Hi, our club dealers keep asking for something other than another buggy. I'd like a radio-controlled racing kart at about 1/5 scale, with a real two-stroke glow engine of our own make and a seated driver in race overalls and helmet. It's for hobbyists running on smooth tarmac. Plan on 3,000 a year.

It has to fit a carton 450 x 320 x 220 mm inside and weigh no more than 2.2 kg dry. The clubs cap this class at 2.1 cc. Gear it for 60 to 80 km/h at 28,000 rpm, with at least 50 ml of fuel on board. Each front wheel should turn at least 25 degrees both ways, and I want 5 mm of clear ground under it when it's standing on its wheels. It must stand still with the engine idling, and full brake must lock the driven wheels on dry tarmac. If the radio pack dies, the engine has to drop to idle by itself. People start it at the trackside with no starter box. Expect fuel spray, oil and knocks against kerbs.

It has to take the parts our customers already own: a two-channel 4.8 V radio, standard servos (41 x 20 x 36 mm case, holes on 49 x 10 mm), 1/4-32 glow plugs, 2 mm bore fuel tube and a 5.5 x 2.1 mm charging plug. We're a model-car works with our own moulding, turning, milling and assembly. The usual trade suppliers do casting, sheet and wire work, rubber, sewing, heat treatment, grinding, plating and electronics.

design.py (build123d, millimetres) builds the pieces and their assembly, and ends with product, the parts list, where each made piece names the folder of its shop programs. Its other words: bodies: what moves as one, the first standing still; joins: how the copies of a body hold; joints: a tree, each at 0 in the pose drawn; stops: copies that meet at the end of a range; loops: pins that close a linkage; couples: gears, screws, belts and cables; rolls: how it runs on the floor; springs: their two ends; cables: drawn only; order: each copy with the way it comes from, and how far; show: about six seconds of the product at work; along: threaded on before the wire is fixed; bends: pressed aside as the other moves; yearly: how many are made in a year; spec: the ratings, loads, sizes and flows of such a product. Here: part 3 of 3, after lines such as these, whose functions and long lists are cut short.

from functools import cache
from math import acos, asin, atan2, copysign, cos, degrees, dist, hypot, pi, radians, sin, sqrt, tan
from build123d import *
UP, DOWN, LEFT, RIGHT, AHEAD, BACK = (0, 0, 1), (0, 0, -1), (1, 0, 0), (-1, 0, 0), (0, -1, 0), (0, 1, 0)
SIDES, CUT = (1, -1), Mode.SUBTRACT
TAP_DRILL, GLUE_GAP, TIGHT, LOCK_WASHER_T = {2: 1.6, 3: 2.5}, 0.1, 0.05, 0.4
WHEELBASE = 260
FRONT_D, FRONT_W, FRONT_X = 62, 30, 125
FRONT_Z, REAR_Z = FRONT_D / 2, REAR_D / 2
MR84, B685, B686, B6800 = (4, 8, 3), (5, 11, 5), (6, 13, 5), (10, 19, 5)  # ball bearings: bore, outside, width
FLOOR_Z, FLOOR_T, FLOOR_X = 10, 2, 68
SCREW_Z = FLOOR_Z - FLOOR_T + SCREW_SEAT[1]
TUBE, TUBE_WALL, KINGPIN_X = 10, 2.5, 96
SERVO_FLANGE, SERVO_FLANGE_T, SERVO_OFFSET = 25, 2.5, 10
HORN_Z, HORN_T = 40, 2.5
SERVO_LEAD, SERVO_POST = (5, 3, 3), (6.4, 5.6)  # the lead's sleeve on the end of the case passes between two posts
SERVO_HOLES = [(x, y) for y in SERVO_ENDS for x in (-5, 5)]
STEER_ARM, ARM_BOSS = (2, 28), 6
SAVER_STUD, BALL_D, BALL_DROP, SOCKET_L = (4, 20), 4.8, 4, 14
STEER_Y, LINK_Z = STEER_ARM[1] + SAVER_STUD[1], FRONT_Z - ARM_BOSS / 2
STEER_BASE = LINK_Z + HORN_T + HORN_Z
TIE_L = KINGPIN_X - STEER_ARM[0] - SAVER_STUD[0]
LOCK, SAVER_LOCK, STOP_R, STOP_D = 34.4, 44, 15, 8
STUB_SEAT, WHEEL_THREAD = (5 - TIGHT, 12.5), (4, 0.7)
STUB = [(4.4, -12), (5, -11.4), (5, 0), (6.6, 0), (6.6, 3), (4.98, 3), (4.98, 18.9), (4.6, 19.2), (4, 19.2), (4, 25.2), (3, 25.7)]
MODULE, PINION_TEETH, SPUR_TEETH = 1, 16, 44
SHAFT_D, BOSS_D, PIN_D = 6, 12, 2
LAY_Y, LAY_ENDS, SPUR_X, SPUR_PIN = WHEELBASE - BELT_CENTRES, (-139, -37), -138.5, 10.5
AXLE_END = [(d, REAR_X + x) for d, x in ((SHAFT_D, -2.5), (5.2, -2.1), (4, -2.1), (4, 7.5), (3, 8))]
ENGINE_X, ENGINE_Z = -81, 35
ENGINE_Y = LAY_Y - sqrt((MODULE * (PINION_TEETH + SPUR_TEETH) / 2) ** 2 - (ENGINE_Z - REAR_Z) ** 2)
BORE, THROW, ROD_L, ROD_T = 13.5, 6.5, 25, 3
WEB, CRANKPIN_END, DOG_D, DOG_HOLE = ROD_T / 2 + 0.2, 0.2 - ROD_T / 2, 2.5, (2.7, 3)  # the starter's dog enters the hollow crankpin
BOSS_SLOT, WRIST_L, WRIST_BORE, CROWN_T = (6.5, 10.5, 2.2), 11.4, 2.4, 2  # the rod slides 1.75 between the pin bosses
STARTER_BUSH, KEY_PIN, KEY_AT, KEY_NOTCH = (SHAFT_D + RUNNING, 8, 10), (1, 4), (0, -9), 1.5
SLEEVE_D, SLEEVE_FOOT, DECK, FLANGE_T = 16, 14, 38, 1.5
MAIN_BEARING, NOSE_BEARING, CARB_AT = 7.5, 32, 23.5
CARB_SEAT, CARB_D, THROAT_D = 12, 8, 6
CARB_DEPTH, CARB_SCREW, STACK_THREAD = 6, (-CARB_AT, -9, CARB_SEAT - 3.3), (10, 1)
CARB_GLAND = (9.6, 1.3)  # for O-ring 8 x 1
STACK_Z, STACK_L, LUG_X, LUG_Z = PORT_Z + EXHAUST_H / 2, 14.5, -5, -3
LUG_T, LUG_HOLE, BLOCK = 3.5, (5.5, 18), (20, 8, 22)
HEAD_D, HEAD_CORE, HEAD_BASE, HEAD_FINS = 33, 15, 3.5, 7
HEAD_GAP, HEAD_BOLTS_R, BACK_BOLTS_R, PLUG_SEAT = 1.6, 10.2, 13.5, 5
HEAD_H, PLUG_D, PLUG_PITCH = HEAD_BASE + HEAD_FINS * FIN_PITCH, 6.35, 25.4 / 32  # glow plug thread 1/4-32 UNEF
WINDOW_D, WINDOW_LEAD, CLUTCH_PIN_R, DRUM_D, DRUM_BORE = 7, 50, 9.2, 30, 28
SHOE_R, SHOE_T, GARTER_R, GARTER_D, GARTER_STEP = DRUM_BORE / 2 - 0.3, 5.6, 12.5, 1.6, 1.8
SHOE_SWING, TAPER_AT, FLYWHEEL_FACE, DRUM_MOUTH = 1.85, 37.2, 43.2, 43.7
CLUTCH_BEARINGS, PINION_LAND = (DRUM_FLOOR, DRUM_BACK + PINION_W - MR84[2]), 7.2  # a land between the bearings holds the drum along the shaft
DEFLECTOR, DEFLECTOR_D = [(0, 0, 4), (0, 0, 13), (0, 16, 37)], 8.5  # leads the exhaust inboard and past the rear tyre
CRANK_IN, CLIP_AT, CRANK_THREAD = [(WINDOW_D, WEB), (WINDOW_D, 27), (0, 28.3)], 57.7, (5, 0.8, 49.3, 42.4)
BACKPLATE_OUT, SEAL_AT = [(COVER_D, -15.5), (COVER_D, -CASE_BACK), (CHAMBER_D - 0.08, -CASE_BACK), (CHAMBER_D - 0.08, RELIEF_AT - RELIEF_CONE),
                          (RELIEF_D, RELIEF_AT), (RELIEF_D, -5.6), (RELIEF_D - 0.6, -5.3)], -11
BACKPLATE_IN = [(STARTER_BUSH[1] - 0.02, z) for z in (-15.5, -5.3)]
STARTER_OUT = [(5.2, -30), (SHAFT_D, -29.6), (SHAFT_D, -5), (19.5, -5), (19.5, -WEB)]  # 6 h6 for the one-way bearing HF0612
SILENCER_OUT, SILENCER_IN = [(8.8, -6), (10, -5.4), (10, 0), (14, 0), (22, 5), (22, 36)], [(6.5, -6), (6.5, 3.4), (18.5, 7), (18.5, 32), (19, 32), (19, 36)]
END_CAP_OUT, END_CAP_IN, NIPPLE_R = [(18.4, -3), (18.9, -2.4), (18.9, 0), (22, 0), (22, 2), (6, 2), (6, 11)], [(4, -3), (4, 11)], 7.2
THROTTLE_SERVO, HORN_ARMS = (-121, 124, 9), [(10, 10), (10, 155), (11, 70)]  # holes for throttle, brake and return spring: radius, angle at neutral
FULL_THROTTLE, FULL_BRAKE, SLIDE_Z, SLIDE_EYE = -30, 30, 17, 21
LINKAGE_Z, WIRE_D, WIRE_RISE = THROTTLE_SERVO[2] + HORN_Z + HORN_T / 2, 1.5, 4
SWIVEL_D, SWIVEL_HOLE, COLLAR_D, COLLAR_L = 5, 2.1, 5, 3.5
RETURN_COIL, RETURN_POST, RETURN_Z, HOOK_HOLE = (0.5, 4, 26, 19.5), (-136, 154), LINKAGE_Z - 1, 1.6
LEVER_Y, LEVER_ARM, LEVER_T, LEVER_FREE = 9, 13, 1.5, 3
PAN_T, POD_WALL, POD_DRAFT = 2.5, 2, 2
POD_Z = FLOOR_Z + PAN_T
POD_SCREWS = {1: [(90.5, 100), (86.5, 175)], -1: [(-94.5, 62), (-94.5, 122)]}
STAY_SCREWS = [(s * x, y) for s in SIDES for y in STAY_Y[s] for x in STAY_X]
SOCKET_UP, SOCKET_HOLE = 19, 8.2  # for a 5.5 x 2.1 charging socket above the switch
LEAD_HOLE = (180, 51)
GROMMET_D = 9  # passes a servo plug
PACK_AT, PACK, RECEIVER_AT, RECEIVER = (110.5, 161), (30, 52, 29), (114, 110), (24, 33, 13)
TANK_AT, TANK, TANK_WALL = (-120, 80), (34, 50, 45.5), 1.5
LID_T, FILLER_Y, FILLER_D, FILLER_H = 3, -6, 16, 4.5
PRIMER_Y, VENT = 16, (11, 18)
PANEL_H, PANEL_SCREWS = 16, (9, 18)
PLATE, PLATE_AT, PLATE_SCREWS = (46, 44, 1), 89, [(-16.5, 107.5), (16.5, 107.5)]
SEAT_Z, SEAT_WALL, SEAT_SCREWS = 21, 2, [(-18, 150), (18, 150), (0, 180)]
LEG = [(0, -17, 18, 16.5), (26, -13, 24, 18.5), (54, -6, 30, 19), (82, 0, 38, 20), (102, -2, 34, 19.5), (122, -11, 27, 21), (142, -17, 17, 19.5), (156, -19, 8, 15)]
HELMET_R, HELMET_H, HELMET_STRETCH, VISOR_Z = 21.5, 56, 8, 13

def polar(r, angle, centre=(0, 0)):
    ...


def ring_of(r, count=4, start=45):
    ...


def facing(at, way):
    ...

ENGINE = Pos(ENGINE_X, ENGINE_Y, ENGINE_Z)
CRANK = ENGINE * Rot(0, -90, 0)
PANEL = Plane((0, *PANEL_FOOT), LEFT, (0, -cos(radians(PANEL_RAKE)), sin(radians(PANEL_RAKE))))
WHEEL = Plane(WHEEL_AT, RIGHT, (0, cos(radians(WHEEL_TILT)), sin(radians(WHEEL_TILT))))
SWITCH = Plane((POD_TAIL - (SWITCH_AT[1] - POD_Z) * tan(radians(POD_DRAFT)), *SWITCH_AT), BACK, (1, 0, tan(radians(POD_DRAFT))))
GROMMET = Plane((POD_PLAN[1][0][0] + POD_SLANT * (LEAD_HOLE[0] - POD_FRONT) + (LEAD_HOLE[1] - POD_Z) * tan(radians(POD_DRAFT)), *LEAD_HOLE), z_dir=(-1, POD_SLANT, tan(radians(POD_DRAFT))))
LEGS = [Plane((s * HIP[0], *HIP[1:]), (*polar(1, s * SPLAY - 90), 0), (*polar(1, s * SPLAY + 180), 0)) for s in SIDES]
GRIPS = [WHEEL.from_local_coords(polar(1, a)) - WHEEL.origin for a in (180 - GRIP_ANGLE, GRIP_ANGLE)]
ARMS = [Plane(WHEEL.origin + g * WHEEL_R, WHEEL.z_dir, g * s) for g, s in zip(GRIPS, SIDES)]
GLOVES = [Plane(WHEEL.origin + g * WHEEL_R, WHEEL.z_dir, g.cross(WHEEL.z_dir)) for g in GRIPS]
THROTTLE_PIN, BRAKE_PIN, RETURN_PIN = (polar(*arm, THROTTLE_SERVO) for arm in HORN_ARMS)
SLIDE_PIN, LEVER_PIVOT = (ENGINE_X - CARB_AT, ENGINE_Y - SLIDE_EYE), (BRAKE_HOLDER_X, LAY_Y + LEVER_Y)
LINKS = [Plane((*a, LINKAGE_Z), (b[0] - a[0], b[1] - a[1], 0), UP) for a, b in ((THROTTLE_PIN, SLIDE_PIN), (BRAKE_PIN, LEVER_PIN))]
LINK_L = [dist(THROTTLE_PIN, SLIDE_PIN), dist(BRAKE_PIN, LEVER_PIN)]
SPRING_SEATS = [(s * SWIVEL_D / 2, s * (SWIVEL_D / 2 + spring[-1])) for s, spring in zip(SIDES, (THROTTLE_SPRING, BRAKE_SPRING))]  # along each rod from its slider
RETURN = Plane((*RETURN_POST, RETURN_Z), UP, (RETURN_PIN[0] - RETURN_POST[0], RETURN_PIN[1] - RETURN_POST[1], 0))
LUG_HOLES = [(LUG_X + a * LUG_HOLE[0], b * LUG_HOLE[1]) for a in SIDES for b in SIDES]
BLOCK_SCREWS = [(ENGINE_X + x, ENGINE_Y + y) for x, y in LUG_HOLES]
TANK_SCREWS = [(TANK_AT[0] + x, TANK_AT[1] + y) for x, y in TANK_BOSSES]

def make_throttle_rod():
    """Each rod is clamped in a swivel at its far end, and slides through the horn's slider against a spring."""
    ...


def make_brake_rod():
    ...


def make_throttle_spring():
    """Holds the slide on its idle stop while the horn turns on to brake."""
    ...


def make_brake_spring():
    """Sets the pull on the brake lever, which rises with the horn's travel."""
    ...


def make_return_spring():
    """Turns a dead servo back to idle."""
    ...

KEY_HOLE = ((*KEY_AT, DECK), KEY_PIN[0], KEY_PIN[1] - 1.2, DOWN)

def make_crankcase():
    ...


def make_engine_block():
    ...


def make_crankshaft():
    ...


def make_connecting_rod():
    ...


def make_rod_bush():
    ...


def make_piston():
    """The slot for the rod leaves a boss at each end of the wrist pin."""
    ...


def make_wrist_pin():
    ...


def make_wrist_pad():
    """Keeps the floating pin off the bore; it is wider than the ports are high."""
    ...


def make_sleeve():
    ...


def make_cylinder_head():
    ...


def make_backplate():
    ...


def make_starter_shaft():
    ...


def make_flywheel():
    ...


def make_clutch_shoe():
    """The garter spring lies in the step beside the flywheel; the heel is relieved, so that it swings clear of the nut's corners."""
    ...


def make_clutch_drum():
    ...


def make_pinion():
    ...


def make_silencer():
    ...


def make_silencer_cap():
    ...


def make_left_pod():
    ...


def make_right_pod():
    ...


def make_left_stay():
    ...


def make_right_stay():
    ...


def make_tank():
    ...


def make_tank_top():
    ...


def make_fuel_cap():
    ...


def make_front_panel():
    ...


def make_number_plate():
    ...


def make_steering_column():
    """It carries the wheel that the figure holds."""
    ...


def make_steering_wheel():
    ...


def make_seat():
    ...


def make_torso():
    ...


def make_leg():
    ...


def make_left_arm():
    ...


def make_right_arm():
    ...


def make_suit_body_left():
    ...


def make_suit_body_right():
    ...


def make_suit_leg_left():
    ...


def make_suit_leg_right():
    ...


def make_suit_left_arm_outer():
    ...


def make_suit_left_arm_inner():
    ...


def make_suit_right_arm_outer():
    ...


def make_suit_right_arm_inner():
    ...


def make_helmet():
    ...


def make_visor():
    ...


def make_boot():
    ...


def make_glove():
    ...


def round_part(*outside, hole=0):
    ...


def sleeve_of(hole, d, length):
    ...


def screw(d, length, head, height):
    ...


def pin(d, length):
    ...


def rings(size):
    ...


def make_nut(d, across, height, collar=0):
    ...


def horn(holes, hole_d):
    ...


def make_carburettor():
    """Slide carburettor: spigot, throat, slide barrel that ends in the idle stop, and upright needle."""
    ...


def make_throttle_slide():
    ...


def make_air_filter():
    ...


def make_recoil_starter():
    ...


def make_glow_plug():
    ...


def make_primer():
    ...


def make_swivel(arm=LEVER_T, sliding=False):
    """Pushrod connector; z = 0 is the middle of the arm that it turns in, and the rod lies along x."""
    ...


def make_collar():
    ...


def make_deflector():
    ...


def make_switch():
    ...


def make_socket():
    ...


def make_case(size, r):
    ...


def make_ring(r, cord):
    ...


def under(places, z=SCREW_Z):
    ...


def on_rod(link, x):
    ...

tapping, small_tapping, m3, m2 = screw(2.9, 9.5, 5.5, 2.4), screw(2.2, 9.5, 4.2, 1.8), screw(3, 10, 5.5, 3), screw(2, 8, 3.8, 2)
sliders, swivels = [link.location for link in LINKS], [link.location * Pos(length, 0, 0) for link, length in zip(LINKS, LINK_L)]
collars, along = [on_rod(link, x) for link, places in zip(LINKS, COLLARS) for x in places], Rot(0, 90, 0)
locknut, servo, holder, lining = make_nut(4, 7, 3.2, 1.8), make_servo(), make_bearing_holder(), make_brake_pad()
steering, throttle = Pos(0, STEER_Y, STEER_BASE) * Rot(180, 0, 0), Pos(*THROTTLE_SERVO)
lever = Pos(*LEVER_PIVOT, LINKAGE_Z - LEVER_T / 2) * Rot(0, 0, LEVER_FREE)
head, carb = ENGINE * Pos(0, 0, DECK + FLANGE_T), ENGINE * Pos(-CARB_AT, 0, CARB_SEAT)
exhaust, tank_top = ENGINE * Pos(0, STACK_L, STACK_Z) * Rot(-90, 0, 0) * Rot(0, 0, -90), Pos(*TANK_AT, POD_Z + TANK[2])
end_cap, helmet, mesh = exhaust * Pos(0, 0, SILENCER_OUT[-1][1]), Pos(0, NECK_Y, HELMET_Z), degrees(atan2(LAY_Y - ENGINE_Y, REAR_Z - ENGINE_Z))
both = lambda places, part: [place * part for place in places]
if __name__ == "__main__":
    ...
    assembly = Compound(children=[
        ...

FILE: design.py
        lever * Pos(0, 0, LEVER_T + 0.7) * small_tapping,  # Lever screw-1
        on_rod(LINKS[0], 0) * along * make_throttle_rod(),  # Throttle rod-1
        on_rod(LINKS[1], 0) * along * make_brake_rod(),  # Brake rod-1

        on_rod(LINKS[0], min(SPRING_SEATS[0])) * along * make_throttle_spring(),  # Throttle spring-1
        on_rod(LINKS[1], min(SPRING_SEATS[1])) * along * make_brake_spring(),  # Brake spring-1
        RETURN.location * make_return_spring(),  # Return spring-1
        *both(collars, make_collar()),  # Collar
        *both([at * Pos(0, 0, WIRE_D / 2 + 2) for at in collars], round_part((2, -2), (2, 0))),  # Collar screw, thread lock
        *both(sliders, make_swivel(HORN_T, sliding=True)),  # Slider
        *both(swivels, make_swivel()),  # Swivel
        *both([at * Pos(0, 0, -t / 2 - 0.5) for places, t in ((swivels, LEVER_T), (sliders, HORN_T)) for at in places], sleeve_of(1.5, 4, 0.4)),  # Swivel clip
        *both([at * Pos(0, 0, WIRE_RISE + WIRE_D / 2 + 3) for at in swivels], round_part((3, -3), (3, 0))),  # Swivel screw, thread lock
        throttle * servo,  # Throttle servo-1
        throttle * horn([polar(*arm) for arm in HORN_ARMS], SWIVEL_HOLE),  # Throttle horn-1
        *both([throttle * Pos(x, y, SERVO_FLANGE + SERVO_FLANGE_T) for x, y in SERVO_HOLES], small_tapping),  # Throttle servo screw
        ENGINE * make_crankcase(),  # Crankcase-1
        *both([ENGINE * Pos(LUG_X, s * LUG_HOLE[1], LUG_Z - BLOCK[2] / 2) for s in SIDES], make_engine_block()),  # Engine block
        *both([ENGINE * Pos(x, y, LUG_Z + LUG_T + LOCK_WASHER_T) for x, y in LUG_HOLES], m3),  # Lug screw
        *both(under(BLOCK_SCREWS) + [ENGINE * Pos(x, y, LUG_Z + LUG_T) for x, y in LUG_HOLES], sleeve_of(3.2, 6, LOCK_WASHER_T)),  # Lock washer
        *both(under(BLOCK_SCREWS, SCREW_Z - LOCK_WASHER_T), screw(3, 8, 5.7, 1.65)),  # Block screw
        CRANK * Pos(0, 0, MAIN_BEARING) * rings(B6800)[0],  # Main bearing inner-1
        CRANK * Pos(0, 0, MAIN_BEARING) * rings(B6800)[1],  # Main bearing outer-1
        CRANK * Pos(0, 0, NOSE_BEARING) * rings(B686)[0],  # Nose bearing inner-1
        CRANK * Pos(0, 0, NOSE_BEARING) * rings(B686)[1],  # Nose bearing outer-1
        CRANK * make_crankshaft(),  # Crankshaft-1
        CRANK * Pos(THROW, 0, 0) * make_connecting_rod(),  # Connecting rod-1
        CRANK * Pos(THROW, 0, 0) * make_rod_bush(),  # Rod bush-1
        CRANK * Pos(THROW + ROD_L, 0, 0) * make_wrist_pin(),  # Wrist pin-1
        *both([CRANK * facing((THROW + ROD_L, 0, s * WRIST_L / 2), (0, 0, s)) for s in SIDES], make_wrist_pad()),  # Wrist pad
        ENGINE * Pos(0, 0, THROW + ROD_L) * make_piston(),  # Piston-1
        ENGINE * make_sleeve(),  # Sleeve-1
        ENGINE * Pos(*KEY_AT, DECK - KEY_HOLE[2]) * pin(*KEY_PIN),  # Sleeve pin-1

        head * make_cylinder_head(),  # Cylinder head-1

        *both([head * Pos(x, y, HEAD_BASE) for x, y in ring_of(HEAD_BOLTS_R)], m2),  # Head screw
        head * Pos(0, 0, PLUG_SEAT) * make_glow_plug(),  # Glow plug-1
        CRANK * make_starter_shaft(),  # Starter shaft-1
        CRANK * Pos(THROW, 0, STARTER_OUT[-2][1]) * pin(DOG_D, 6),  # Starter dog-1
        CRANK * make_backplate(),  # Backplate-1
        CRANK * Pos(0, 0, BACKPLATE_IN[-1][1] + 0.1 - STARTER_BUSH[2]) * sleeve_of(*STARTER_BUSH),  # Starter bush-1
        CRANK * Pos(0, 0, SEAL_AT) * make_ring(10.25, 1.5),  # Backplate seal-1
        CRANK * Pos(0, 0, BACKPLATE_OUT[0][1]) * make_recoil_starter(),  # Recoil starter-1
        *both([CRANK * place for place in under(ring_of(BACK_BOLTS_R), BACKPLATE_OUT[0][1] - 1.2)], m2),  # Starter screw, thread lock
        CRANK * make_flywheel(),  # Flywheel-1
        CRANK * Pos(0, 0, FLYWHEEL_FACE) * make_nut(5, 8, 4.7),  # Flywheel nut, thread lock-1
        *both([CRANK * Pos(x, y, FLYWHEEL_FACE - 5) for x, y in ring_of(CLUTCH_PIN_R, 2, 0)], pin(PIN_D, 10)),  # Clutch pin
        *both([CRANK * Pos(0, 0, FLYWHEEL_FACE + 0.2) * Rot(0, 0, a) for a in (0, 180)], make_clutch_shoe()),  # Clutch shoe
        CRANK * Pos(0, 0, FLYWHEEL_FACE + 1) * make_ring(GARTER_R, GARTER_D),  # Clutch spring-1
        CRANK * make_clutch_drum(),  # Clutch drum-1
        CRANK * Rot(0, 0, mesh + (mesh * SPUR_TEETH / 360 + 0.5) % 1 * 360 / PINION_TEETH) * make_pinion(),  # Pinion-1
        *both([CRANK * Pos(0, 0, z) for z in CLUTCH_BEARINGS], rings(MR84)[0]),  # Clutch bearing inner
        *both([CRANK * Pos(0, 0, z) for z in CLUTCH_BEARINGS], rings(MR84)[1]),  # Clutch bearing outer
        CRANK * Pos(0, 0, CLIP_AT + 0.05) * sleeve_of(3.2, 7, 0.6),  # Clutch clip-1
        carb * make_carburettor(),  # Carburettor-1
        carb * Pos(0, 0, -CARB_GLAND[1] / 2) * make_ring(4.5, 1),  # Carburettor seal-1
        carb * Pos(0, 0, SLIDE_Z - CARB_SEAT) * make_throttle_slide(),  # Throttle slide-1
        carb * facing((0, -CARB_D / 2 - 5 + 0.02, CARB_SCREW[2] - CARB_SEAT), AHEAD) * round_part((3, -5), (3, 0)),  # Carburettor screw, thread lock-1
        carb * Pos(0, 0, 13) * make_air_filter(),  # Air filter-1
        carb * Pos(0, 0, 13.8) * sleeve_of(11.6, 13.6, 2.5),  # Filter tie-1
        exhaust * make_silencer(),  # Silencer-1
        end_cap * make_silencer_cap(),  # Silencer cap-1
        end_cap * Pos(NIPPLE_R, 0, 2) * round_part((3, -4), (3, 0), (5, 0), (5, 2), (2.8, 2), (3.4, 6), (2.4, 8), hole=1.2),  # Pressure nipple-1
        end_cap * make_deflector(),  # Exhaust deflector-1
        end_cap * Pos(0, 0, 6) * sleeve_of(DEFLECTOR_D - 0.3, DEFLECTOR_D + 0.7, 4),  # Deflector clip-1
        Pos(0, 0, FLOOR_Z) * make_left_stay(),  # Left stay-1
        Pos(0, 0, FLOOR_Z) * make_right_stay(),  # Right stay-1
        *both(under(STAY_SCREWS), tapping),  # Stay screw
        Pos(0, 0, POD_Z) * make_left_pod(),  # Left pod-1
        Pos(0, 0, POD_Z) * make_right_pod(),  # Right pod-1
        *both(under(POD_SCREWS[1] + POD_SCREWS[-1], FLOOR_Z), tapping),  # Pod screw
        Pos(*PACK_AT, POD_Z) * make_case(PACK, 7),  # Battery-1
        Pos(*RECEIVER_AT, POD_Z) * make_case(RECEIVER, 2),  # Receiver-1
        SWITCH.location * make_switch(),  # Switch-1
        SWITCH.location * Pos(0, SOCKET_UP, 0) * make_socket(),  # Charging socket-1
        SWITCH.location * Pos(0, SOCKET_UP, -POD_WALL - 4) * make_nut(8, 13, 4),  # Socket nut-1
        GROMMET.location * round_part((12, -POD_WALL - 1), (12, -POD_WALL), (GROMMET_D, -POD_WALL), (GROMMET_D, 0), (12, 0), (12, 1), hole=6),  # Grommet-1
        Pos(*TANK_AT, POD_Z) * make_tank(),  # Tank-1
        *both(under(TANK_SCREWS, FLOOR_Z), tapping),  # Tank screw
        tank_top * make_tank_top(),  # Tank top-1
        tank_top * Pos(0, FILLER_Y, LID_T + FILLER_H) * make_fuel_cap(),  # Fuel cap-1
        tank_top * Pos(0, PRIMER_Y, LID_T) * make_primer(),  # Primer-1
        PANEL.location * make_front_panel(),  # Front panel-1
        *both([PANEL.location * Pos(0, u, 2) for u in PANEL_SCREWS], tapping),  # Panel screw
        PANEL.location * Pos(0, 0, PANEL_H) * make_number_plate(),  # Number plate-1
        *both([PANEL.location * Pos(x, y, PANEL_H + PLATE[2]) for x, y in PLATE_SCREWS], small_tapping),  # Plate screw
        make_steering_column(),  # Steering column-1
        WHEEL.location * make_steering_wheel(),  # Steering wheel-1
        make_seat(),  # Seat-1
        *both(under(SEAT_SCREWS), tapping),  # Seat screw
        make_torso(),  # Torso-1
        *both([leg.location for leg in LEGS], make_leg()),  # Leg
        *both([leg.location * Pos(LEG[-1][0], 0, 0) for leg in LEGS], make_boot()),  # Boot
        ARMS[0].location * make_left_arm(),  # Left arm-1
        ARMS[1].location * make_right_arm(),  # Right arm-1
        make_suit_body_left(),  # Suit body left-1
        make_suit_body_right(),  # Suit body right-1
        *both([leg.location for leg in LEGS], make_suit_leg_left()),  # Suit leg left
        *both([leg.location for leg in LEGS], make_suit_leg_right()),  # Suit leg right
        ARMS[0].location * make_suit_left_arm_outer(),  # Suit left arm outer-1
        ARMS[0].location * make_suit_left_arm_inner(),  # Suit left arm inner-1
        ARMS[1].location * make_suit_right_arm_outer(),  # Suit right arm outer-1
        ARMS[1].location * make_suit_right_arm_inner(),  # Suit right arm inner-1
        *both([glove.location for glove in GLOVES], make_glove()),  # Glove
        helmet * make_helmet(),  # Helmet-1
        helmet * Pos(0, -HELMET_STRETCH / 2, VISOR_Z) * make_visor(),  # Visor-1
    ])


def copies(name, count, first=1):
    return [f"{name}-{k}" for k in range(first, first + count)]


def one(*names, k=1):
    return [f"{name}-{k}" for name in names]


def put(names, way=UP, travel=40):
    return {"put": names, "from": tuple(way), "travel": travel}


def group(name, steps, way=UP, travel=80):
    return [{"group": name, "steps": steps}, put(["@" + name], way, travel)]


def bearing(name, k=1):
    return one(name + " inner", name + " outer", k=k)


def hinge(name, on, at, axis, **more):
    return {"name": name, "type": "hinge", "on": on, "moves": name, "at": at, "axis": axis, **more}


NYLON, STEEL, ALLOY = "PA6-GF30", "free-cutting steel 11SMnPb30", "aluminium 6061-T6"
BLACK, RED, BLUE = "black plastic", "#a8241a plastic", "#1c2248 plastic"
MADE = {
    ("aluminium 5052-H32", "aluminium"): ["Floor", "Silencer", "Silencer cap"],
    (NYLON, RED): ["Frame"],
    (NYLON, BLACK): ["Knuckle", "Bearing holder", "Brake holder", "Gear guard", "Left stay", "Right stay"],
    ("HDPE", "#f4efe2 plastic"): ["Bumper"],
    ("stainless steel 304", "stainless steel"): ["Bumper rail", "Steering column", "Brake disc"],
    ("stainless spring steel 301", "stainless steel"): ["Throttle rod", "Brake rod"],
    ("mild steel S235", "zinc steel"): ["Brake lever"],
    ("PA6", BLACK): ["Bumper clip", "Seat"],
    ("PA6", "white plastic"): ["Front rim", "Rear rim"],
    ("rubber NR", "black rubber"): ["Front tyre", "Rear tyre", "Boot", "Glove"],
    ("silicone", "#b8281c plastic"): ["Fuel cap"],
    ("acetal (POM)", BLACK): ["Spur gear", "Small pulley", "Large pulley"],
    ("bakelite", "brown plastic"): ["Brake pad", "Clutch shoe"],
    (STEEL, "zinc steel"): ["Stub axle"],
    ("spring steel", "steel"): ["Throttle spring", "Brake spring", "Return spring"],
    (STEEL, "blackened steel"): ["Flywheel", "Brake hub"],
    ("case-hardening steel 16MnCr5", "steel"): ["Starter shaft"],
    ("bearing steel 100Cr6", "steel"): ["Wrist pin"],
    ("PTFE", "white plastic"): ["Wrist pad"],
    ("phosphor bronze", "bronze"): ["Rod bush"],
    ("alloy steel 42CrMo4", "steel"): ["Crankshaft"],
    ("steel C45", "blackened steel"): ["Clutch drum", "Pinion", "Rear axle", "Layshaft"],
    ("aluminium A380", "aluminium"): ["Crankcase"],
    (ALLOY, "aluminium"): ["Rear hub", "Engine block", "Cylinder head", "Backplate"],
    ("aluminium 7075-T6", "aluminium"): ["Connecting rod"],
    ("aluminium A356", "aluminium"): ["Piston"],
    ("brass C360", "brass"): ["Sleeve"],
    ("PP", BLUE): ["Left pod", "Right pod", "Front panel"],
    ("PP", "#d9cfa8 plastic"): ["Tank"],
    ("PP", BLACK): ["Tank top"],
    ("PP", "#e6c400 plastic"): ["Number plate"],
    ("ABS", RED): ["Steering wheel", "Torso", "Leg", "Left arm", "Right arm"],
    ("fabric", "#a8241a fabric"): ["Suit body left", "Suit body right", "Suit leg left", "Suit leg right",
                                   "Suit left arm outer", "Suit left arm inner", "Suit right arm outer", "Suit right arm inner"],  # cotton jersey
    ("ABS", BLACK): ["Visor"],
    ("ABS", "#f0b400 plastic"): ["Helmet"],
}
STANDARD = {
    "TAPPING 2.9x9.5": ["Frame screw", "Holder screw", "Stay screw", "Pod screw", "Tank screw", "Panel screw", "Seat screw", "Guard screw"],
    "TAPPING 2.2x9.5": ["Steering servo screw", "Throttle servo screw", "Lever screw", "Plate screw"],
    "ISO4762 M2x8": ["Head screw", "Starter screw, thread lock"], "ISO4762 M3x10": ["Lug screw"], "ISO7380 M3x8": ["Block screw"],
    "ISO4026 M3x5": ["Carburettor screw, thread lock"], "ISO4026 M3x3": ["Swivel screw, thread lock"], "ISO4032 M3": ["Horn nut, thread lock"],
    "ISO4026 M2x2": ["Collar screw, thread lock"], "JACK 5.5x2.1": ["Charging socket"], "ISO4035 M8x1": ["Socket nut"],
    "ISO10511 M4": ["Kingpin nut", "Wheel nut"], "ISO4032 M5": ["Flywheel nut, thread lock"], "ISO7089 M2.5": ["Lever washer"],
    "DIN6799 3.2": ["Clutch clip"], "DIN6799 1.5": ["Swivel clip"],
    "BEARING 6800": ["Main bearing inner", "Main bearing outer"],
    f"ROD M3x{TIE_L - 12}": ["Tie rod"], "SWITCH rocker": ["Switch"],
}


def thread(d, pitch, start, end, male=True):
    return {"threads": [{"male": male, "d": d, "pitch": pitch, "from": start, "to": end}]}


def unit(name, material, finish, grams, **more):
    return {"bought": name, "material": material, "finish": finish, "grams": grams, **more}


STEERING_SERVO, THROTTLE_UNIT = "standard servo 4.8 V 3.2 kg cm with saver horn", "standard servo 4.8 V 3.2 kg cm with three-arm horn"
CARBURETTOR, BALL_JOINT = "slide carburettor 6 mm with needle valve", "ball joint M3 with 4.8 mm ball"
pieces = {name: {"folder": name.lower().replace(" ", "_"), "material": material, "finish": finish} for (material, finish), names in MADE.items() for name in names}
pieces |= {name: {"bought": size} for size, names in STANDARD.items() for name in names}
pieces["Plate screw"]["finish"] = "blackened steel"
pieces |= {
    "Steering servo": unit(STEERING_SERVO, "ABS", BLACK, 35), "Steering horn": unit(STEERING_SERVO, "PA6", "white plastic", 4),
    "Throttle servo": unit(THROTTLE_UNIT, "ABS", BLACK, 35), "Throttle horn": unit(THROTTLE_UNIT, "PA6", "white plastic", 2),
    "Carburettor": unit(CARBURETTOR, "aluminium", "aluminium", 14), "Throttle slide": unit(CARBURETTOR, "brass", "brass", 4),
    "Ball stud": unit(BALL_JOINT, "steel", "zinc steel", 1, **thread(3, 0.5, (0, 0, BALL_DROP), (0, 0, BALL_DROP + 6))),
    "Ball socket": unit(BALL_JOINT, "PA6", BLACK, 0.4, **thread(3, 0.5, (SOCKET_L, 0, 0), (SOCKET_L - 9, 0, 0), False)),
    **{f"{name} bearing {ring}": unit(f"BEARING {size}-2RS", "bearing steel 100Cr6", "steel", grams)  # a rubber seal on each face, greased for life
       for name, size, weights in (("Wheel", 685, (0.6, 1.3)), ("Shaft", 686, (0.8, 1.9)), ("Nose", 686, (0.8, 1.9))) for ring, grams in zip(("inner", "outer"), weights)},
    **{f"Clutch bearing {ring}": unit("BEARING MR84-2Z", "bearing steel 100Cr6", "steel", grams) for ring, grams in (("inner", 0.2), ("outer", 0.4))},  # a steel shield on each face
    "Kingpin": unit("shoulder screw 5 x 25, M4 x 6", "steel", "blackened steel", 6, **thread(4, 0.7, (0, 0, -25), (0, 0, -31))),
    "Glow plug": unit("glow plug 1/4-32 with copper washer", "steel", "nickel", 3, **thread(PLUG_D, PLUG_PITCH, (0, 0, 0), (0, 0, -PLUG_SEAT))),
    "Pressure nipple": unit("hose nipple M3 for 2 mm tube", "brass", "brass", 1, **thread(3, 0.5, (0, 0, 0), (0, 0, -4))),
    "Starter dog": unit("hardened dowel pin ISO 8734 2.5 x 6", "steel", "steel", 0.23),
    "Starter bush": unit("plain bearing bush 6 E7 x 8 x 10, CuSn8", "phosphor bronze", "bronze", 1.9),
    "Sleeve pin": unit("slotted spring pin ISO 8752 1 x 4", "spring steel", "blackened steel", 0.02),  # drawn solid
    "Clutch pin": unit("hardened dowel pin ISO 8734 2 x 10", "steel", "steel", 0.25),
    "Drive pin": unit("slotted spring pin ISO 8752 2 x 12", "spring steel", "blackened steel", 0.2),  # drawn solid
    "Hub pin": unit("slotted spring pin ISO 8752 2 x 10", "spring steel", "blackened steel", 0.15),  # drawn solid
    **{name: unit("peel blind rivet 3.2 x 10 for plastics", "aluminium", "aluminium", 0.3, set=True) for name in ("Bumper rivet", "Clip rivet")},  # petals drawn as a disc
    "Swivel": unit("pushrod connector for 1.5 mm wire", "brass", "brass", 0.8, **thread(3, 0.5, (0, 0, WIRE_RISE + 3.8), (0, 0, WIRE_RISE), False)),
    "Slider": unit("sliding pushrod swivel for 1.5 mm wire", "brass", "brass", 0.7),
    "Collar": unit("rod collar 1.5 x 5 x 3.5, M2", "brass", "nickel", 0.5, **thread(2, 0.4, (0, 0, COLLAR_D / 2), (0, 0, 0), False)),
    "Exhaust deflector": unit("exhaust deflector for a 6 mm tailpipe", "silicone", "black rubber", 1.5),
    "Deflector clip": unit("spring band hose clip 8 mm", "spring steel", "zinc steel", 0.5, flexible=True),  # drawn without its ears
    "Filter tie": unit("cable tie 2.5 mm", "PA6", BLACK, 0.1, flexible=True),  # drawn without its head
    "Grommet": unit("grommet 6 x 9 x 2", "rubber EPDM", "black rubber", 0.3),
    "Backplate seal": {"bought": "ORING 19x1.5", "material": "silicone"}, "Carburettor seal": {"bought": "ORING 8x1", "material": "silicone"},
    "Recoil starter": unit("recoil starter with cord guide and one-way bearing for a 6 mm shaft", "PA6", BLACK, 30),
    "Air filter": unit("foam air filter on a 9 mm elbow", "silicone", "black rubber", 6),
    "Primer": unit("primer pump with pick-up and outlet for 2 mm tube", "PP", "#b8281c plastic", 3),
    "Belt": unit("timing belt 180-3M-6", "rubber CR", "black rubber", 3),
    "Clutch spring": unit("garter spring 1.6 x 21, 6 N when fitted", "spring steel", "steel", 0.5, flexible=True),
    "Lock washer": unit("serrated lock washer DIN 6798 A 3.2", "spring steel", "zinc steel", 0.05),
    "Axle spacer": unit("nylon spacer 6.2 x 8 x 10", "PA6", BLACK, 0.3),
    "Battery": unit("battery pack 4.8 V, 4 AA NiMH cells, with PTC fuse and plug", "PVC", "green plastic", 105),
    "Receiver": unit("two-channel receiver 4.8 to 6 V", "ABS", BLACK, 12),
}
for name, d, pitch, start, end in [("Stub axle", *WHEEL_THREAD, STUB[-3][1], STUB[-1][1]), *(("Rear axle", *WHEEL_THREAD, s * AXLE_END[2][1], s * AXLE_END[-1][1]) for s in SIDES),
                                   ("Crankshaft", *CRANK_THREAD), ("Silencer", *STACK_THREAD, SILENCER_OUT[0][1], 0)]:
    pieces[name].setdefault("threads", []).extend(thread(d, pitch, (0, 0, start), (0, 0, end))["threads"])
pieces["Crankcase"] |= thread(*STACK_THREAD, (0, STACK_L, STACK_Z), (0, SLEEVE_D / 2, STACK_Z), False)

HANDS, OUTWARD, ARM_COPIES = ("left", "right"), (LEFT, RIGHT), one("Left arm", "Right arm")
SWIVEL, LAY_DRIVE_PINS = ("Swivel", "Swivel clip", "Swivel screw, thread lock"), ["Drive pin-1", "Drive pin-2", "Hub pin-3"]
bodies = {
    "chassis": ["Floor-1"],
    "steering": ["Steering horn-1", "Ball stud-1", "Ball stud-3", *copies("Horn nut, thread lock", 2)],
    "throttle": ["Throttle horn-1"], "slide": ["Throttle slide-1"], "brake": ["Brake lever-1", "Brake pad-2"], "cap": ["Fuel cap-1"],
    "crank": one("Crankshaft", "Main bearing inner", "Nose bearing inner", "Flywheel", "Flywheel nut, thread lock", "Clutch spring", "Clutch clip")
    + copies("Clutch pin", 2) + copies("Clutch bearing inner", 2),
    "starter": one("Starter shaft", "Starter dog"), "rod": one("Connecting rod", "Rod bush"), "piston": ["Piston-1", "Wrist pin-1", *copies("Wrist pad", 2)],
    "drum": ["Clutch drum-1", "Pinion-1", *copies("Clutch bearing outer", 2)],
    "layshaft": one("Layshaft", "Spur gear", "Small pulley", "Brake hub", "Brake disc") + LAY_DRIVE_PINS + copies("Shaft bearing inner", 2, 3),
    "axle": ["Rear axle-1", "Large pulley-1", "Drive pin-3", *copies("Wheel nut", 2, 3)]
    + [c for name in ("Shaft bearing inner", "Axle spacer", "Rear hub", "Hub pin", "Rear rim", "Rear tyre") for c in copies(name, 2)],
}
BRAKED = [polar(r, angle + FULL_BRAKE, THROTTLE_SERVO) for r, angle in HORN_ARMS]

OVERRIDE = {"throttle rod": LINK_L[0] - dist(BRAKED[0], SLIDE_PIN), "brake rod": dist(BRAKED[1], polar(LEVER_ARM, 0, LEVER_PIVOT)) - LINK_L[1]}  # what the springs give at full brake
SEATED = dict.fromkeys(OVERRIDE, 0)  # from idle to full throttle the springs hold the collars against the sliders
crank_axis = (ENGINE_X, ENGINE_Y, ENGINE_Z)
joints = [
    hinge("steering", "chassis", (0, STEER_Y, LINK_Z), UP, range=[-SAVER_LOCK, SAVER_LOCK], holds_by=one("Steering servo", "Steering horn")),
    hinge("throttle", "chassis", THROTTLE_SERVO, UP, range=[FULL_THROTTLE, FULL_BRAKE], after=OVERRIDE, holds_by=one("Throttle servo", "Throttle horn")),
    hinge("brake", "chassis", (*LEVER_PIVOT, LINKAGE_Z), UP),
    {"name": "slide", "type": "slide", "on": "chassis", "moves": "slide", "axis": AHEAD, "at": (*SLIDE_PIN, ENGINE_Z + SLIDE_Z)},
    {"name": "cap", "type": "slide", "on": "chassis", "moves": "cap", "axis": UP, "at": (TANK_AT[0], TANK_AT[1] + FILLER_Y, POD_Z + TANK[2]), "range": [0, 15], "loose": True},  # it snaps in by its bead
    hinge("crank", "chassis", crank_axis, RIGHT),
    hinge("starter", "chassis", crank_axis, RIGHT),  # the cord turns it through the starter's one-way bearing, which is no joint here
    hinge("rod", "crank", (ENGINE_X, ENGINE_Y, ENGINE_Z + THROW), RIGHT),
    {"name": "piston", "type": "slide", "on": "chassis", "moves": "piston", "axis": UP, "at": crank_axis},
    hinge("drum", "chassis", crank_axis, RIGHT),  # it runs on the crank's nose; the shoes drive it by friction, which is no couple here
    hinge("layshaft", "chassis", (0, LAY_Y, REAR_Z), LEFT),
    hinge("axle", "chassis", (0, WHEELBASE, REAR_Z), LEFT),
]
loops = [
    {"between": ["starter", "crank"], "at": (ENGINE_X - STARTER_OUT[-1][1] + 1, ENGINE_Y, ENGINE_Z + THROW), "axis": RIGHT},
    {"between": ["rod", "piston"], "at": (ENGINE_X, ENGINE_Y, ENGINE_Z + THROW + ROD_L), "axis": RIGHT},
]
stops = [{"joint": "throttle", "at": FULL_BRAKE, "between": ["Brake pad-2", "Brake disc-1"]}]
springs = [{"copy": "Return spring-1", "from": ["chassis", (*RETURN_POST, RETURN_Z)], "to": ["throttle", (*RETURN_PIN, RETURN_Z)]}]
joins = [[*one(*pair), how] for *pair, how in [
    ("Bumper rail", "Frame", "glue"), ("Steering column", "Frame", "glue"), ("Steering wheel", "Steering column", "glue"), ("Brake pad", "Brake holder", "glue"),  # epoxy
    ("Main bearing outer", "Crankcase", "press"), ("Nose bearing outer", "Crankcase", "press"),  # with retaining compound
    ("Rod bush", "Connecting rod", "press"), ("Starter dog", "Starter shaft", "press"), ("Starter bush", "Backplate", "press"), ("Sleeve pin", "Crankcase", "press"),
    ("Main bearing inner", "Crankshaft", "press"), ("Nose bearing inner", "Crankshaft", "press"),  # light fits on ground journals, shut in by shoulders and the flywheel
    ("Pinion", "Clutch drum", "solder"),  # silver brazed by torch
    ("Silencer cap", "Silencer", "weld"),  # TIG
    ("Silencer", "Crankcase", "glue"),  # screwed in with high-temperature thread lock
    ("Tank top", "Tank", "weld"), ("Primer", "Tank top", "weld"),  # hot plate
    ("Exhaust deflector", "Silencer cap", "press"), ("Deflector clip", "Exhaust deflector", "clamp"),
    ("Air filter", "Carburettor", "press"), ("Filter tie", "Air filter", "clamp"), ("Clutch clip", "Crankshaft", "snap"), ("Switch", "Left pod", "snap"),
    ("Battery", "Left stay", "glue"), ("Receiver", "Left stay", "glue"),  # on hook-and-loop tape, so that they come out
    ("Suit body left", "Suit body right", "sew"), ("Suit body left", "Torso", "glue"), ("Suit body right", "Torso", "glue"),
    ("Torso", "Seat", "glue"), ("Helmet", "Torso", "glue"),  # epoxy
    ("Visor", "Helmet", "glue")]]  # solvent cement
joins += [["Brake pad-2", "Brake lever-1", "glue"], ["Drive pin-3", "Rear axle-1", "press"], *([c, "Layshaft-1", "press"] for c in LAY_DRIVE_PINS)]
joins += [[f"Shaft bearing inner-{k}", shaft, "press"] for k, shaft in enumerate(one("Rear axle", "Rear axle", "Layshaft", "Layshaft"), 1)]  # push fits on ground bar
joins += [[f"Shaft bearing outer-{k + 1}", c, "press"] for k, c in enumerate([*copies("Bearing holder", 3), "Brake holder-1"])]
joins += [[c, "Bumper-1", "stake"] for c in copies("Bumper rivet", 4) + copies("Clip rivet", 2)]
for k, hand, s in zip((1, 2), HANDS, SIDES):
    inner, outer = (copies("Wheel bearing " + ring, 2, 2 * k - 1) for ring in ("inner", "outer"))
    bodies |= {f"{hand} knuckle": [*one("Knuckle", "Stub axle", "Wheel nut", k=k), f"Ball stud-{2 * k}", *inner], f"{hand} wheel": one("Front rim", "Front tyre", k=k) + outer,
               f"{hand} tie rod": [f"Tie rod-{k}", *copies("Ball socket", 2, 2 * k - 1)], f"shoe {k}": [f"Clutch shoe-{k}"]}
    joints += [hinge(f"{hand} knuckle", "chassis", (s * KINGPIN_X, 0, FRONT_Z), UP), hinge(f"{hand} wheel", f"{hand} knuckle", (s * FRONT_X, 0, FRONT_Z), LEFT),
               hinge(f"{hand} tie rod", "steering", (s * SAVER_STUD[0], STEER_ARM[1], LINK_Z - BALL_DROP), UP),  # ball joints at both ends, which work in one plane
               hinge(f"shoe {k}", "crank", (ENGINE_X - FLYWHEEL_FACE, ENGINE_Y, ENGINE_Z + s * CLUTCH_PIN_R), LEFT, range=[0, SHOE_SWING], holds_by="load")]
    loops += [{"between": [f"{hand} tie rod", f"{hand} knuckle"], "at": (s * (KINGPIN_X - STEER_ARM[0]), STEER_ARM[1], LINK_Z - BALL_DROP), "axis": UP}]
    stops += [{"joint": "steering", "at": -s * SAVER_LOCK, "between": [f"Knuckle-{k}", "Frame-1"]},
              {"joint": f"shoe {k}", "at": SHOE_SWING, "between": [f"Clutch shoe-{k}", "Clutch drum-1"]}]
    joins += [[*one(*pair, k=k), how] for *pair, how in [("Stub axle", "Knuckle", "press"), ("Front tyre", "Front rim", "glue"), ("Rear tyre", "Rear rim", "glue"),
                                                        ("Boot", "Leg", "glue"), ("Swivel clip", "Swivel", "snap")]]
    body, sleeve, trousers = f"Suit body {hand}-1", one(f"Suit {hand} arm outer", f"Suit {hand} arm inner"), one("Suit leg left", "Suit leg right", k=k)
    joins += [[*pair, "sew"] for pair in (sleeve, trousers, (sleeve[1], body), *((half, body) for half in trousers))]
    joins += [[ARM_COPIES[k - 1], f"Glove-{k}", "glue"], [ARM_COPIES[k - 1], sleeve[1], "glue"], [f"Leg-{k}", body, "glue"]]  # the limbs are cemented to the torso through the cloth
    joins += [[f"{name}-{k}", other + "-1", how] for name, other, how in [
        ("Hub pin", "Rear axle", "press"), ("Clutch pin", "Flywheel", "press"), ("Clutch bearing outer", "Pinion", "press"),
        ("Wrist pad", "Wrist pin", "press")]]
    joins += [[c, f"Front rim-{k}", "press"] for c in outer]
for k, name, driven, link, s in zip((1, 2), ("throttle", "brake"), ("slide", "brake"), LINKS, SIDES):
    slider, rod, (near, far) = f"{name} slider", f"{name} rod", SPRING_SEATS[k - 1]
    bodies |= {slider: [f"Slider-{k}", f"Swivel clip-{k + 2}"],
               rod: [f"{rod.capitalize()}-1", *one(*SWIVEL, k=k), *copies("Collar", 2, 2 * k - 1), *copies("Collar screw, thread lock", 2, 2 * k - 1)]}
    joints += [hinge(slider, "throttle", tuple(link.origin), UP),
               {"name": rod, "type": "slide", "on": slider, "moves": rod, "axis": tuple(-s * link.x_dir), "at": tuple(on_rod(link, 0).position),
                "range": [0, OVERRIDE[rod]], "after": {"slide": 0, "brake": -LEVER_FREE}}]
    loops += [{"between": [rod, driven], "at": tuple(link.from_local_coords((LINK_L[k - 1], 0))), "axis": UP}]
    springs += [{"copy": f"{name.capitalize()} spring-1", "from": [slider, tuple(on_rod(link, near).position)], "to": [rod, tuple(on_rod(link, far).position)]}]
    joins += [[f"Swivel clip-{k + 2}", f"Slider-{k}", "snap"]]

engine_steps = [
    {"put": ["Crankcase-1"]},
    *group("piston", [{"put": ["Piston-1"]}, *group("rod", [{"put": ["Connecting rod-1"]}, put(["Rod bush-1"], LEFT)], DOWN),
                      *group("wrist pin", [{"put": ["Wrist pin-1"]}, put(["Wrist pad-1"], RIGHT), put(["Wrist pad-2"], LEFT)], LEFT)]),
    {"group": "crank", "steps": [{"put": ["Crankshaft-1"]}, put(bearing("Main bearing"), RIGHT, 60)]},  # pressed by its inner ring, with the web on the anvil; both then slide into the heated case
    # The piston is held up the bore for the crank. With the sleeve out it shifts 1.25 and the rod 1.75 on its pin; 2.8 hooks the big end over the crankpin.
    put(["@crank"], LEFT, 80) | {"aside": {c: (0, 0, 9) for c in bodies["rod"] + bodies["piston"]}},
    put(bearing("Nose bearing"), RIGHT),  # an anvil backs the web through the open case
    put(copies("Engine block", 2), DOWN), put(copies("Lock washer", 4, 5)), put(copies("Lug screw", 4)),
    put(["Sleeve pin-1"]), put(["Sleeve-1"]), put(["Cylinder head-1"]), put(copies("Head screw", 4)), put(["Glow plug-1"]),
    *group("starter shaft", [{"put": ["Starter shaft-1"]}, put(["Starter dog-1"], RIGHT)], LEFT),
    *group("backplate", [{"put": ["Backplate-1"]}, put(["Starter bush-1"], RIGHT), put(["Backplate seal-1"], RIGHT)], LEFT), put(["Recoil starter-1"], LEFT), put(copies("Starter screw, thread lock", 4), LEFT),
    *group("flywheel", [{"put": ["Flywheel-1"]}, put(copies("Clutch pin", 2), RIGHT)], RIGHT),
    put(["Flywheel nut, thread lock-1"], RIGHT), put(["Clutch spring-1"], RIGHT), put(copies("Clutch shoe", 2), RIGHT),
    *group("drum", [{"put": ["Clutch drum-1"]}, put(["Pinion-1"], RIGHT), put(bearing("Clutch bearing"), LEFT), put(bearing("Clutch bearing", 2), RIGHT)], RIGHT),
    put(["Clutch clip-1"]), put(["Carburettor seal-1"]), put(one("Carburettor", "Throttle slide")), put(["Carburettor screw, thread lock-1"], AHEAD),
    put(["Air filter-1"]), {"put": ["Filter tie-1"], "in_place": "tied"}, put(["Swivel-1"], UP, 10), put(["Swivel clip-1"], AHEAD, 10),
    *group("silencer", [{"put": ["Silencer-1"]}, put(["Silencer cap-1"], BACK), put(["Pressure nipple-1"], BACK)], BACK),
    *group("deflector", [{"put": ["Exhaust deflector-1"]}, put(["Deflector clip-1"], AHEAD)], BACK)]


def holder_steps(name, k, seat, way):
    return group(f"holder {k}", [{"put": [name]}, put(bearing("Shaft bearing", k), seat)], way, 120)


drive_steps = [
    {"put": ["Rear axle-1"]}, put(["Large pulley-1"], RIGHT, 100), put(["Drive pin-3"]),
    *(step for k, way in zip((1, 2), OUTWARD) for step in [*holder_steps(f"Bearing holder-{k}", k, way, way), put([f"Axle spacer-{k}"], way, 70), put([f"Rear hub-{k}"], way, 70)]),
    put(copies("Hub pin", 2))]
layshaft_steps = [
    {"put": ["Layshaft-1"]}, put(["Brake hub-1"], RIGHT, 60), put(["Hub pin-3"]), put(["Brake disc-1"], RIGHT),
    *group("brake holder", [{"put": ["Brake holder-1"]}, put(bearing("Shaft bearing", 4), RIGHT), put(["Brake pad-1"], LEFT)], RIGHT),
    *holder_steps("Bearing holder-3", 3, LEFT, LEFT), put(["Small pulley-1"], LEFT), put(["Drive pin-2"]),
    *group("lever", [{"put": ["Brake lever-1"]}, put(["Brake pad-2"], RIGHT), put(["Swivel-2"]), put(["Swivel clip-2"], LEFT)]), put(["Lever washer-1"]), put(["Lever screw-1"])]
throttle_steps = [{"put": ["Throttle horn-1"]}, put(copies("Slider", 2)), put(["Swivel clip-3"], LEFT), put(["Swivel clip-4"], RIGHT), put(["Throttle servo-1"], DOWN)]
steering_steps = [{"put": ["Steering horn-1"]}]
for k, way in zip((1, 2), OUTWARD):  # the studs are screwed in first and the sockets snap over them
    steering_steps += [
        *group(f"tie rod {k}", [{"put": [f"Tie rod-{k}"]}, put(one("Ball socket", "Ball stud", k=2 * k - 1), OUTWARD[k % 2]), put(one("Ball socket", "Ball stud", k=2 * k), way)], DOWN),
        *group(f"knuckle {k}", [{"put": [f"Knuckle-{k}"]}, put([f"Stub axle-{k}"], way)])]
steering_steps += [put(copies("Horn nut, thread lock", 2)), put(["Steering servo-1"])]
wheel_steps = [step for k, way in zip((1, 2), OUTWARD) for step in [
    *group(f"front wheel {k}", [{"put": [f"Front rim-{k}"]}, put(bearing("Wheel bearing", 2 * k - 1), OUTWARD[k % 2]), put(bearing("Wheel bearing", 2 * k), way), put([f"Front tyre-{k}"], way)], way),
    *group(f"rear wheel {k}", [{"put": [f"Rear rim-{k}"]}, put([f"Rear tyre-{k}"], way, 60)], way), put([f"Wheel nut-{k}", f"Wheel nut-{k + 2}"], way)]]
driver_steps = [{"put": ["Steering column-1"]}, put(["Steering wheel-1"], WHEEL.z_dir)]
for k, hand, grip in zip((1, 2), HANDS, GRIPS):  # each pair of panels is sewn inside out and drawn over its shape
    driver_steps += group(f"arm {k}", [{"put": [ARM_COPIES[k - 1]]}, put([f"Suit {hand} arm outer-1"], grip), put([f"Suit {hand} arm inner-1"], -grip), put([f"Glove-{k}"], -WHEEL.z_dir)], grip, 25)
driver_steps += [*group("body", [{"put": ["Torso-1"]}, put(["Suit body left-1"], LEFT, 60), put(["Suit body right-1"], RIGHT, 60)], DOWN, 100),
                 *group("head", [{"put": ["Helmet-1"]}, put(["Visor-1"], AHEAD)])]
for k, leg in zip((1, 2), LEGS):
    driver_steps += group(f"leg {k}", [{"put": [f"Leg-{k}"]}, put([f"Suit leg left-{k}"], -leg.z_dir), put([f"Suit leg right-{k}"], leg.z_dir), put([f"Boot-{k}"], leg.x_dir)], DOWN, 60)
driver_steps += [put(["Seat-1"], DOWN, 80)]
order = [
    {"put": ["Floor-1"]}, put(["Frame-1"]), put(copies("Frame screw", 8), DOWN),
    *group("axle", drive_steps), *group("layshaft", layshaft_steps),
    {"put": ["Belt-1"], "in_place": "wound"},  # endless: it is looped over both shafts while their holders are loose, and tensioned by drawing the axle back in its slots
    put(copies("Holder screw", 8), DOWN),
    put(one("Left stay", "Right stay")), put(copies("Stay screw", 8), DOWN), *group("engine", engine_steps), put(copies("Lock washer", 4), DOWN), put(copies("Block screw", 4), DOWN),
    put(["Spur gear-1"], RIGHT), put(["Drive pin-1"]), put(["Gear guard-1"], RIGHT), put(copies("Guard screw", 2), DOWN),
    *group("throttle", throttle_steps, UP, 60), put(copies("Throttle servo screw", 4)),
    put(["Return spring-1"]), put(one("Throttle spring", "Brake spring")), put(copies("Collar", 4)), *(put([rod], -link.x_dir, 110) for rod, link in zip(one("Throttle rod", "Brake rod"), LINKS)),
    put(copies("Collar screw, thread lock", 4), UP, 10), put(copies("Swivel screw, thread lock", 2), UP, 10),
    *group("steering", steering_steps), put(copies("Steering servo screw", 4)), put(copies("Kingpin nut", 2), DOWN), put(copies("Kingpin", 2)), *wheel_steps,
    put(one("Battery", "Receiver")), *group("left pod", [{"put": ["Left pod-1"]}, put(["Grommet-1"], RIGHT), put(["Charging socket-1"], SWITCH.z_dir),
                                                         {"put": ["Socket nut-1"], "path": [tuple(SWITCH.z_dir * -13), (0, 0, -60)]}, put(["Switch-1"], SWITCH.z_dir)]),
    put(["Right pod-1"], UP, 60), put(copies("Pod screw", 4), DOWN),
    *group("tank", [{"put": ["Tank-1"]}, put(["Tank top-1"]), put(["Primer-1"], UP, 50), put(["Fuel cap-1"])]), put(copies("Tank screw", 2), DOWN),
    *group("driver", driver_steps, UP, 120), put(copies("Seat screw", 3), DOWN),
    put(["Front panel-1"], PANEL.z_dir), put(copies("Panel screw", 2), PANEL.z_dir), put(["Number plate-1"], PANEL.z_dir), put(copies("Plate screw", 2), PANEL.z_dir),
    put(["Bumper rail-1"]), *group("bumper", [{"put": ["Bumper-1"]}, put(copies("Bumper clip", 2), BACK), put(copies("Clip rivet", 2), BACK)]), put(copies("Bumper rivet", 4), DOWN)]


def cable(d, finish, *through):
    return {"d": d, "finish": finish, "through": [["chassis", at, way] for at, way in through]}


def lead(finish, start, leaving, end, arriving):
    return cable(1.2, finish, (start, leaving), (end, arriving))


LID_Z, PACK_END, RECEIVER_END = POD_Z + TANK[2] + LID_T, PACK_AT[1] + PACK[1] / 2, RECEIVER_AT[1] + RECEIVER[1] / 2
LEAD_OUT = 19.6 + SERVO_LEAD[1] - SERVO_OFFSET
cables = [
    cable(5, "clear", ((TANK_AT[0] + VENT[0], TANK_AT[1] + VENT[1], LID_Z + 3), UP), ((-95, 110, 64), (0.3, 0.3, -1)), ((-94, 132, 38), BACK), ((-93, 146, 75), UP), ((-93, 152, 104), BACK),
          ((-102, 196, 92), (0, 1, -0.2)), ((-85, 246, 78), DOWN), ((ENGINE_X, ENGINE_Y + STACK_L + 44, ENGINE_Z + STACK_Z + NIPPLE_R), AHEAD)),  # pressure line
    cable(5, "clear", ((TANK_AT[0], TANK_AT[1] + PRIMER_Y + 8, LID_Z + 4), BACK), ((-124, 150, 68), BACK), ((SLIDE_PIN[0] - 7, ENGINE_Y - 12.5, ENGINE_Z + CARB_SEAT + 17), LEFT)),  # fuel line
    lead("red rubber", (PACK_AT[0] + 3, PACK_END, 36), BACK, tuple(SWITCH.from_local_coords((-3, 0, -17))), LEFT),
    cable(1.2, "red rubber", (tuple(SWITCH.from_local_coords((3, 0, -17))), RIGHT), ((104, PACK_END, 46), AHEAD), ((110, 135, 46), AHEAD), ((RECEIVER_AT[0] + 6, RECEIVER_AT[1] - 12, POD_Z + RECEIVER[2]), DOWN)),
    *(lead(finish, (PACK_AT[0] + x, PACK_END, 39), BACK, tuple(SWITCH.from_local_coords((u, SOCKET_UP, -13))), LEFT) for finish, x, u in (("red rubber", 3, -2), ("black rubber", -3, 2))),  # charging leads
    cable(1.2, "black rubber", ((PACK_AT[0] - 3, PACK_END, 36), BACK), ((107, PACK_END, 44), AHEAD), ((114, 135, 44), AHEAD), ((RECEIVER_AT[0] + 6, RECEIVER_END - 4, POD_Z + RECEIVER[2]), DOWN)),
    *(cable(1.8, "black rubber", ((RECEIVER_AT[0] + x, RECEIVER_END - 4, POD_Z + RECEIVER[2]), UP), ((100, 165, 50), BACK), ((90, LEAD_HOLE[0] + y, LEAD_HOLE[1]), RIGHT),
            ((60, 105, 31), (-0.6, -1, -0.3)), *way) for x, y, way in (
        (-6, -1, [((18, 84, 24), RIGHT), ((6, 65, 58), UP), ((0, STEER_Y + LEAD_OUT, STEER_BASE - 5.5), AHEAD)]),
        (-2, 1, [((0, 108, 14), RIGHT), ((-60, 112, 23), RIGHT), ((-88, 152, 22), RIGHT), ((-106, 146, 22), AHEAD), ((-109, 116, 22), AHEAD),
                 ((THROTTLE_SERVO[0], THROTTLE_SERVO[1] - LEAD_OUT, THROTTLE_SERVO[2] + 5.5), BACK)]))),  # three-core servo leads
    cable(1, "white rubber", ((RECEIVER_AT[0] - 9, RECEIVER_END - 4, POD_Z + RECEIVER[2]), UP), ((90, LEAD_HOLE[0], LEAD_HOLE[1] - 1.5), RIGHT), ((70, 150, 24), (-0.5, -1, 0)),
          ((50, 120, 56), UP), ((46, 114, 88), (-1, 0, 1)), ((39, 112, 86), DOWN), ((48, 118, 60), DOWN)),  # aerial
]
SERVO_TORQUE, TAILPIPE = 314, (ENGINE_X, ENGINE_Y + STACK_L + SILENCER_OUT[-1][1] + END_CAP_OUT[-1][1] - 2, ENGINE_Z + STACK_Z)  # N mm
spec = {"size": [288, 406, 197], "grams": 1900, "volts": 4.8, "rpm": 28000, "hot": {"Cylinder head-1": 120, "Silencer-1": 150},
        "work": [{"drive": "steering", "by": "motor", "out": "left knuckle", "travel": 50, "newtons": 120, "rated": SERVO_TORQUE},
                 {"drive": "throttle", "by": "motor", "out": "slide", "travel": 5, "newtons": 3, "rated": SERVO_TORQUE}],
        "loads": [{"joint": "drum", "newton_metres": 0.15}],
        "flows": [{"of": "exhaust gas", "bar": 0.2, "in": (ENGINE_X, ENGINE_Y, ENGINE_Z + DECK - 0.2), "out": TAILPIPE, "open": {"crank": 180}, "shut": {"crank": 0}, "bore": 4}]}
product = {
    "name": "Radio-controlled glow-engine model kart",
    "yearly": 3000,
    "pieces": pieces, "bodies": bodies, "joins": joins, "joints": joints, "loops": loops, "stops": stops, "springs": springs, "order": order, "cables": cables,
    "couples": [{"follows": "layshaft", "drive": "drum", "ratio": PINION_TEETH / SPUR_TEETH, "between": ["Spur gear-1", "Pinion-1"]},
                {"follows": "axle", "drive": "layshaft", "between": ["Large pulley-1", "Small pulley-1"], "belt": "Belt-1"}],
    "bends": [["Clutch spring-1", c] for c in copies("Clutch shoe", 2)],
    "rolls": {"along": AHEAD, "wheels": [["left wheel", "Front tyre-1"], ["right wheel", "Front tyre-2"], ["axle", "Rear tyre-1"]], "driven_by": "axle"},
    "show": [{"move": {"crank": 720, "steering": SAVER_LOCK, **SEATED}, "seconds": 1}, {"move": {"crank": 1440, "steering": -SAVER_LOCK}, "seconds": 1},
             {"move": {"crank": 2160, "steering": 0, "throttle": FULL_THROTTLE, **SEATED, "shoe 1": SHOE_SWING, "shoe 2": SHOE_SWING}, "seconds": 0.7},
             {"move": {"crank": 4320, "drum": 2160}, "seconds": 2.3, "steady": True}, {"move": {"crank": 4500, "throttle": 0, **SEATED, "shoe 1": 0, "shoe 2": 0}, "seconds": 0.4},
             {"move": {"crank": 4680, "throttle": FULL_BRAKE, **OVERRIDE}, "seconds": 0.6}],
    "spec": spec,
}
